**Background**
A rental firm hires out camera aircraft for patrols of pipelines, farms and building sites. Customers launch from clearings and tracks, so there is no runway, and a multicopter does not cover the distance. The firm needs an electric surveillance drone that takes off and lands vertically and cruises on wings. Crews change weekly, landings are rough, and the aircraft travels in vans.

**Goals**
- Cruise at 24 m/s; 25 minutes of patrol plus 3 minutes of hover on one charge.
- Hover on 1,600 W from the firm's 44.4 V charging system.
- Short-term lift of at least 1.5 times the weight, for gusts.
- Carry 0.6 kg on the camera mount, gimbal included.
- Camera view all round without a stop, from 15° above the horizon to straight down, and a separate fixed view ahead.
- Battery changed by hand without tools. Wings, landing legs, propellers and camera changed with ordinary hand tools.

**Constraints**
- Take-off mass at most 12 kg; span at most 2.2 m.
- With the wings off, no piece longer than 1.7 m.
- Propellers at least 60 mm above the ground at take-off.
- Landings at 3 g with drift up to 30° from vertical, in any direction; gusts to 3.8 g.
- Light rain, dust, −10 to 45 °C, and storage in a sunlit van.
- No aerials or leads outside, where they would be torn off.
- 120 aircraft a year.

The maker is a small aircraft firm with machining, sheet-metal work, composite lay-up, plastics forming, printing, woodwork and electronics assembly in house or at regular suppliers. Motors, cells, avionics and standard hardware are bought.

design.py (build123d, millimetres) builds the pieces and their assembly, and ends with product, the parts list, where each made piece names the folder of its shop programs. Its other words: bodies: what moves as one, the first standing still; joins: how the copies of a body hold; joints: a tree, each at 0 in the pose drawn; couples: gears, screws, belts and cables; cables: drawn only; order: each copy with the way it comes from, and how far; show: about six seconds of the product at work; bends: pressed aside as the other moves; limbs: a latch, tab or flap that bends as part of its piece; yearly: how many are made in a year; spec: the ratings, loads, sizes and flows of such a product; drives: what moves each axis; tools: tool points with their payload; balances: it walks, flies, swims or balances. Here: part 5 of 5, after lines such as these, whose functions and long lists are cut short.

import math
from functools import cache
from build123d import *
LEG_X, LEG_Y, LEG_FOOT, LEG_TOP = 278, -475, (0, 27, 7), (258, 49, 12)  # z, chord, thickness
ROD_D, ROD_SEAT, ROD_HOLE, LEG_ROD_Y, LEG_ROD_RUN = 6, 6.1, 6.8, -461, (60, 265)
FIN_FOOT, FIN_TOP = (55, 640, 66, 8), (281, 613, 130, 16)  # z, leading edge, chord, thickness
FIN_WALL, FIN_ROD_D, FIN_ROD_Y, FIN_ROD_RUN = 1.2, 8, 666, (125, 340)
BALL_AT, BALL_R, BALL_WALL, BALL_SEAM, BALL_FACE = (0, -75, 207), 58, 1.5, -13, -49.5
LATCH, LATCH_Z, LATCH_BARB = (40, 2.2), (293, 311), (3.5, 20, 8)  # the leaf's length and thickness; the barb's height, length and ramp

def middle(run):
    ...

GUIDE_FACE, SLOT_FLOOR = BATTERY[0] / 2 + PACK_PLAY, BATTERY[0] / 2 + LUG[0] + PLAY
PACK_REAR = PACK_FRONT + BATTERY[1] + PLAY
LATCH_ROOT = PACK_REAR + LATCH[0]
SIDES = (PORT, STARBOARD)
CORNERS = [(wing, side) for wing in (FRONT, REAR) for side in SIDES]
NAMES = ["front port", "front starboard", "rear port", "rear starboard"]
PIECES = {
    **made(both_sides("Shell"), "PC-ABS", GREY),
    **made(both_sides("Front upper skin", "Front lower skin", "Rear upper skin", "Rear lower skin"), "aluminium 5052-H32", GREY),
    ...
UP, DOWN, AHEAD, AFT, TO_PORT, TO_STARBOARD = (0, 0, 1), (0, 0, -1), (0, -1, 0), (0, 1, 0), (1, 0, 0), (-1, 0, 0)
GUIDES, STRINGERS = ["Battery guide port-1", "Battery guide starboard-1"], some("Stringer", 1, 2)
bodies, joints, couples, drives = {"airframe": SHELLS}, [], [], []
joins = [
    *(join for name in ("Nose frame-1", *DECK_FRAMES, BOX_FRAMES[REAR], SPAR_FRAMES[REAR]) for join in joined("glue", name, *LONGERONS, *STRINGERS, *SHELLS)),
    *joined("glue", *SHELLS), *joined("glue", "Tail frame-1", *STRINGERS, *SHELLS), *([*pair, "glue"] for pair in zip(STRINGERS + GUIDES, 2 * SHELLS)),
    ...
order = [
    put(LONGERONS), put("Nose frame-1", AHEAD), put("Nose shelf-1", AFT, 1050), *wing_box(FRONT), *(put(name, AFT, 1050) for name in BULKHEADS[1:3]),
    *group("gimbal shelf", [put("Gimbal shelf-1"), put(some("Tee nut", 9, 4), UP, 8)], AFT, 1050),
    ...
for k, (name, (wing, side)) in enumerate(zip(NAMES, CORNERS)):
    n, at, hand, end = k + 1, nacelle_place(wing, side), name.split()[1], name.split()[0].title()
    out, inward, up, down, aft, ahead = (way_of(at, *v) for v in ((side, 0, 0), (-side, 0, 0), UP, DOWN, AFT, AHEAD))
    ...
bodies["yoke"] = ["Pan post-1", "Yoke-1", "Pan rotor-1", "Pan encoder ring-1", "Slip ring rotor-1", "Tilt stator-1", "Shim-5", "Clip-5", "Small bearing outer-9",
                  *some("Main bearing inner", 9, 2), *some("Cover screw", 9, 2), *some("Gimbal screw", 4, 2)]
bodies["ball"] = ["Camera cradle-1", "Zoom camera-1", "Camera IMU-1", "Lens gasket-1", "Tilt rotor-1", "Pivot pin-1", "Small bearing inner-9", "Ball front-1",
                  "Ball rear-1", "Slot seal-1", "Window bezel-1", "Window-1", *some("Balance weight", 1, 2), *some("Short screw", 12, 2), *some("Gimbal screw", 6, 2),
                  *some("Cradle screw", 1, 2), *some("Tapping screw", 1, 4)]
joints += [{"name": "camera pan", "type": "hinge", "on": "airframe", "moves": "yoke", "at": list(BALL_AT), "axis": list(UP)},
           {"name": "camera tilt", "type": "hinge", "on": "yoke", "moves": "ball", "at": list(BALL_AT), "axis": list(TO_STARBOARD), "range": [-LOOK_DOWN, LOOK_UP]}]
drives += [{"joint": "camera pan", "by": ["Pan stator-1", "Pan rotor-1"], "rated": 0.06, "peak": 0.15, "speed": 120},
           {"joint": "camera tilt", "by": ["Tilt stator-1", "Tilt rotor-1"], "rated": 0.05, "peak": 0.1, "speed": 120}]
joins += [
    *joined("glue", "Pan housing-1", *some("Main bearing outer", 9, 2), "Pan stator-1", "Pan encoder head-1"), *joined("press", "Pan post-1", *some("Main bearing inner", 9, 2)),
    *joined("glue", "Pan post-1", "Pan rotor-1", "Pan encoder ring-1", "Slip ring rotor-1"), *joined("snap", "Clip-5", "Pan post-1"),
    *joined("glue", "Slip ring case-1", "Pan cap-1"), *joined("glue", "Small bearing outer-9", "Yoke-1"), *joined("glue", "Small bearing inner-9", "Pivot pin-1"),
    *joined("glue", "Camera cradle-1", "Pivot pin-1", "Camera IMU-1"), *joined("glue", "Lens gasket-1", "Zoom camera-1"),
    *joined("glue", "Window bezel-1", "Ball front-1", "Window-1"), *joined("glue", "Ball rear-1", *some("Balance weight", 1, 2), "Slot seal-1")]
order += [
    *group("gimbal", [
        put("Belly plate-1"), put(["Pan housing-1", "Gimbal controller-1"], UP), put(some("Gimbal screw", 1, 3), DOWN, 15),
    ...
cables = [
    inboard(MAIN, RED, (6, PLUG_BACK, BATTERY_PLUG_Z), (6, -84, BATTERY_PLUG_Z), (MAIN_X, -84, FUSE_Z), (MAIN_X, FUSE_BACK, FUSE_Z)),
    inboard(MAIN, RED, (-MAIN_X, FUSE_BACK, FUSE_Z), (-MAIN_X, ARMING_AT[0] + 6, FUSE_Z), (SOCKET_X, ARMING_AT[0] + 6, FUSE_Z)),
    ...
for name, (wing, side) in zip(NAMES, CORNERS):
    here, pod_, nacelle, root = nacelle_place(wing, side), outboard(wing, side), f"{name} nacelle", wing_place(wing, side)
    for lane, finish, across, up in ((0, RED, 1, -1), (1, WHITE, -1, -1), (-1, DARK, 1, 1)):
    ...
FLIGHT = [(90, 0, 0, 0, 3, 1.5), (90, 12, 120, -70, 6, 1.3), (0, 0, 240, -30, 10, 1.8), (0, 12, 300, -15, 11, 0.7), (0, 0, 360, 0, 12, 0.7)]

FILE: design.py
product = {
    "name": "Tandem-wing tilt-rotor surveillance drone",
    "yearly": 120,
    "pieces": PIECES,
    "bodies": bodies,
    "joins": joins,
    "joints": joints,
    "couples": couples,
    # Less the download on the wing, a nacelle lifts 27 N at its rotors' rated torque and 47 N at their peak; hover asks 25 N, at about 3300 rpm.
    # At 24 m/s both rotors pull, the tractor at about 3800 rpm and the pusher at 4200, for 120 W a nacelle. Their speeds here are the controllers' limits.
    "drives": drives,
    "tools": [{"on": "Gimbal shelf-1", "at": list(BALL_AT), "payload_kg": 0.6}],  # what the shelf is rated for, the gimbal included
    "balances": True,
    "limbs": [{"name": f"{hand} latch", "of": guide, "at": [side * (GUIDE_FACE + LATCH[1] / 2), LATCH_ROOT, middle(LATCH_Z)], "axis": [0, 0, side], "range": [0, 5.5],
               "box": [[x, y, z] for x, y, z in zip(sorted((side * (GUIDE_FACE - LATCH_BARB[0] - 0.5), side * (GUIDE_FACE + LATCH[1] + 0.5))),
                                                    (PACK_REAR - 0.5, LATCH_ROOT), (LATCH_Z[0] - 0.5, LATCH_Z[1] + 0.5))]}
              for hand, guide, side in zip(("port", "starboard"), GUIDES, SIDES)],
    "bends": [["Slot seal-1", "Pan post-1"]],
    "cables": cables,
    "order": order,
    "show": [{"move": {"camera pan": pan, "camera tilt": look, **{f"{name} tilt": tilt + side * opposite for name, (_, side) in zip(NAMES, CORNERS)},
                       **{f"{name} {kind}": -360 * turns * side for name, (_, side) in zip(NAMES, CORNERS) for kind in ("tractor", "pusher")}},
              "seconds": seconds, "steady": True} for tilt, opposite, pan, look, turns, seconds in FLIGHT],
    "spec": {"grams": 10000,
             "size": [2000, 1500, None], "volts": 44.4, "watts": 1600,
             "loads": [{"on": "Leg port-1", "newtons": 98, "way": [0.5, 0, 0.866], "at": [LEG_X, LEG_ROD_Y, 0]},  # a landing at 3 g, with drift aside
                       {"on": "Leg starboard-1", "newtons": 98, "way": [0, -0.5, 0.866], "at": [-LEG_X, LEG_ROD_Y, 0]},  # and astern
                       {"on": "Ventral fin-1", "newtons": 150, "way": [0.45, 0, 0.893], "at": [0, FIN_ROD_Y, FIN_FOOT[0]]},
                       {"on": "Battery-1", "newtons": 105, "way": list(DOWN)},  # 3.8 g
                       *({"on": f"Nacelle frame-{k + 1}", "newtons": 50, "way": list(UP)} for k in range(4))]},  # thrust of twice the weight
}
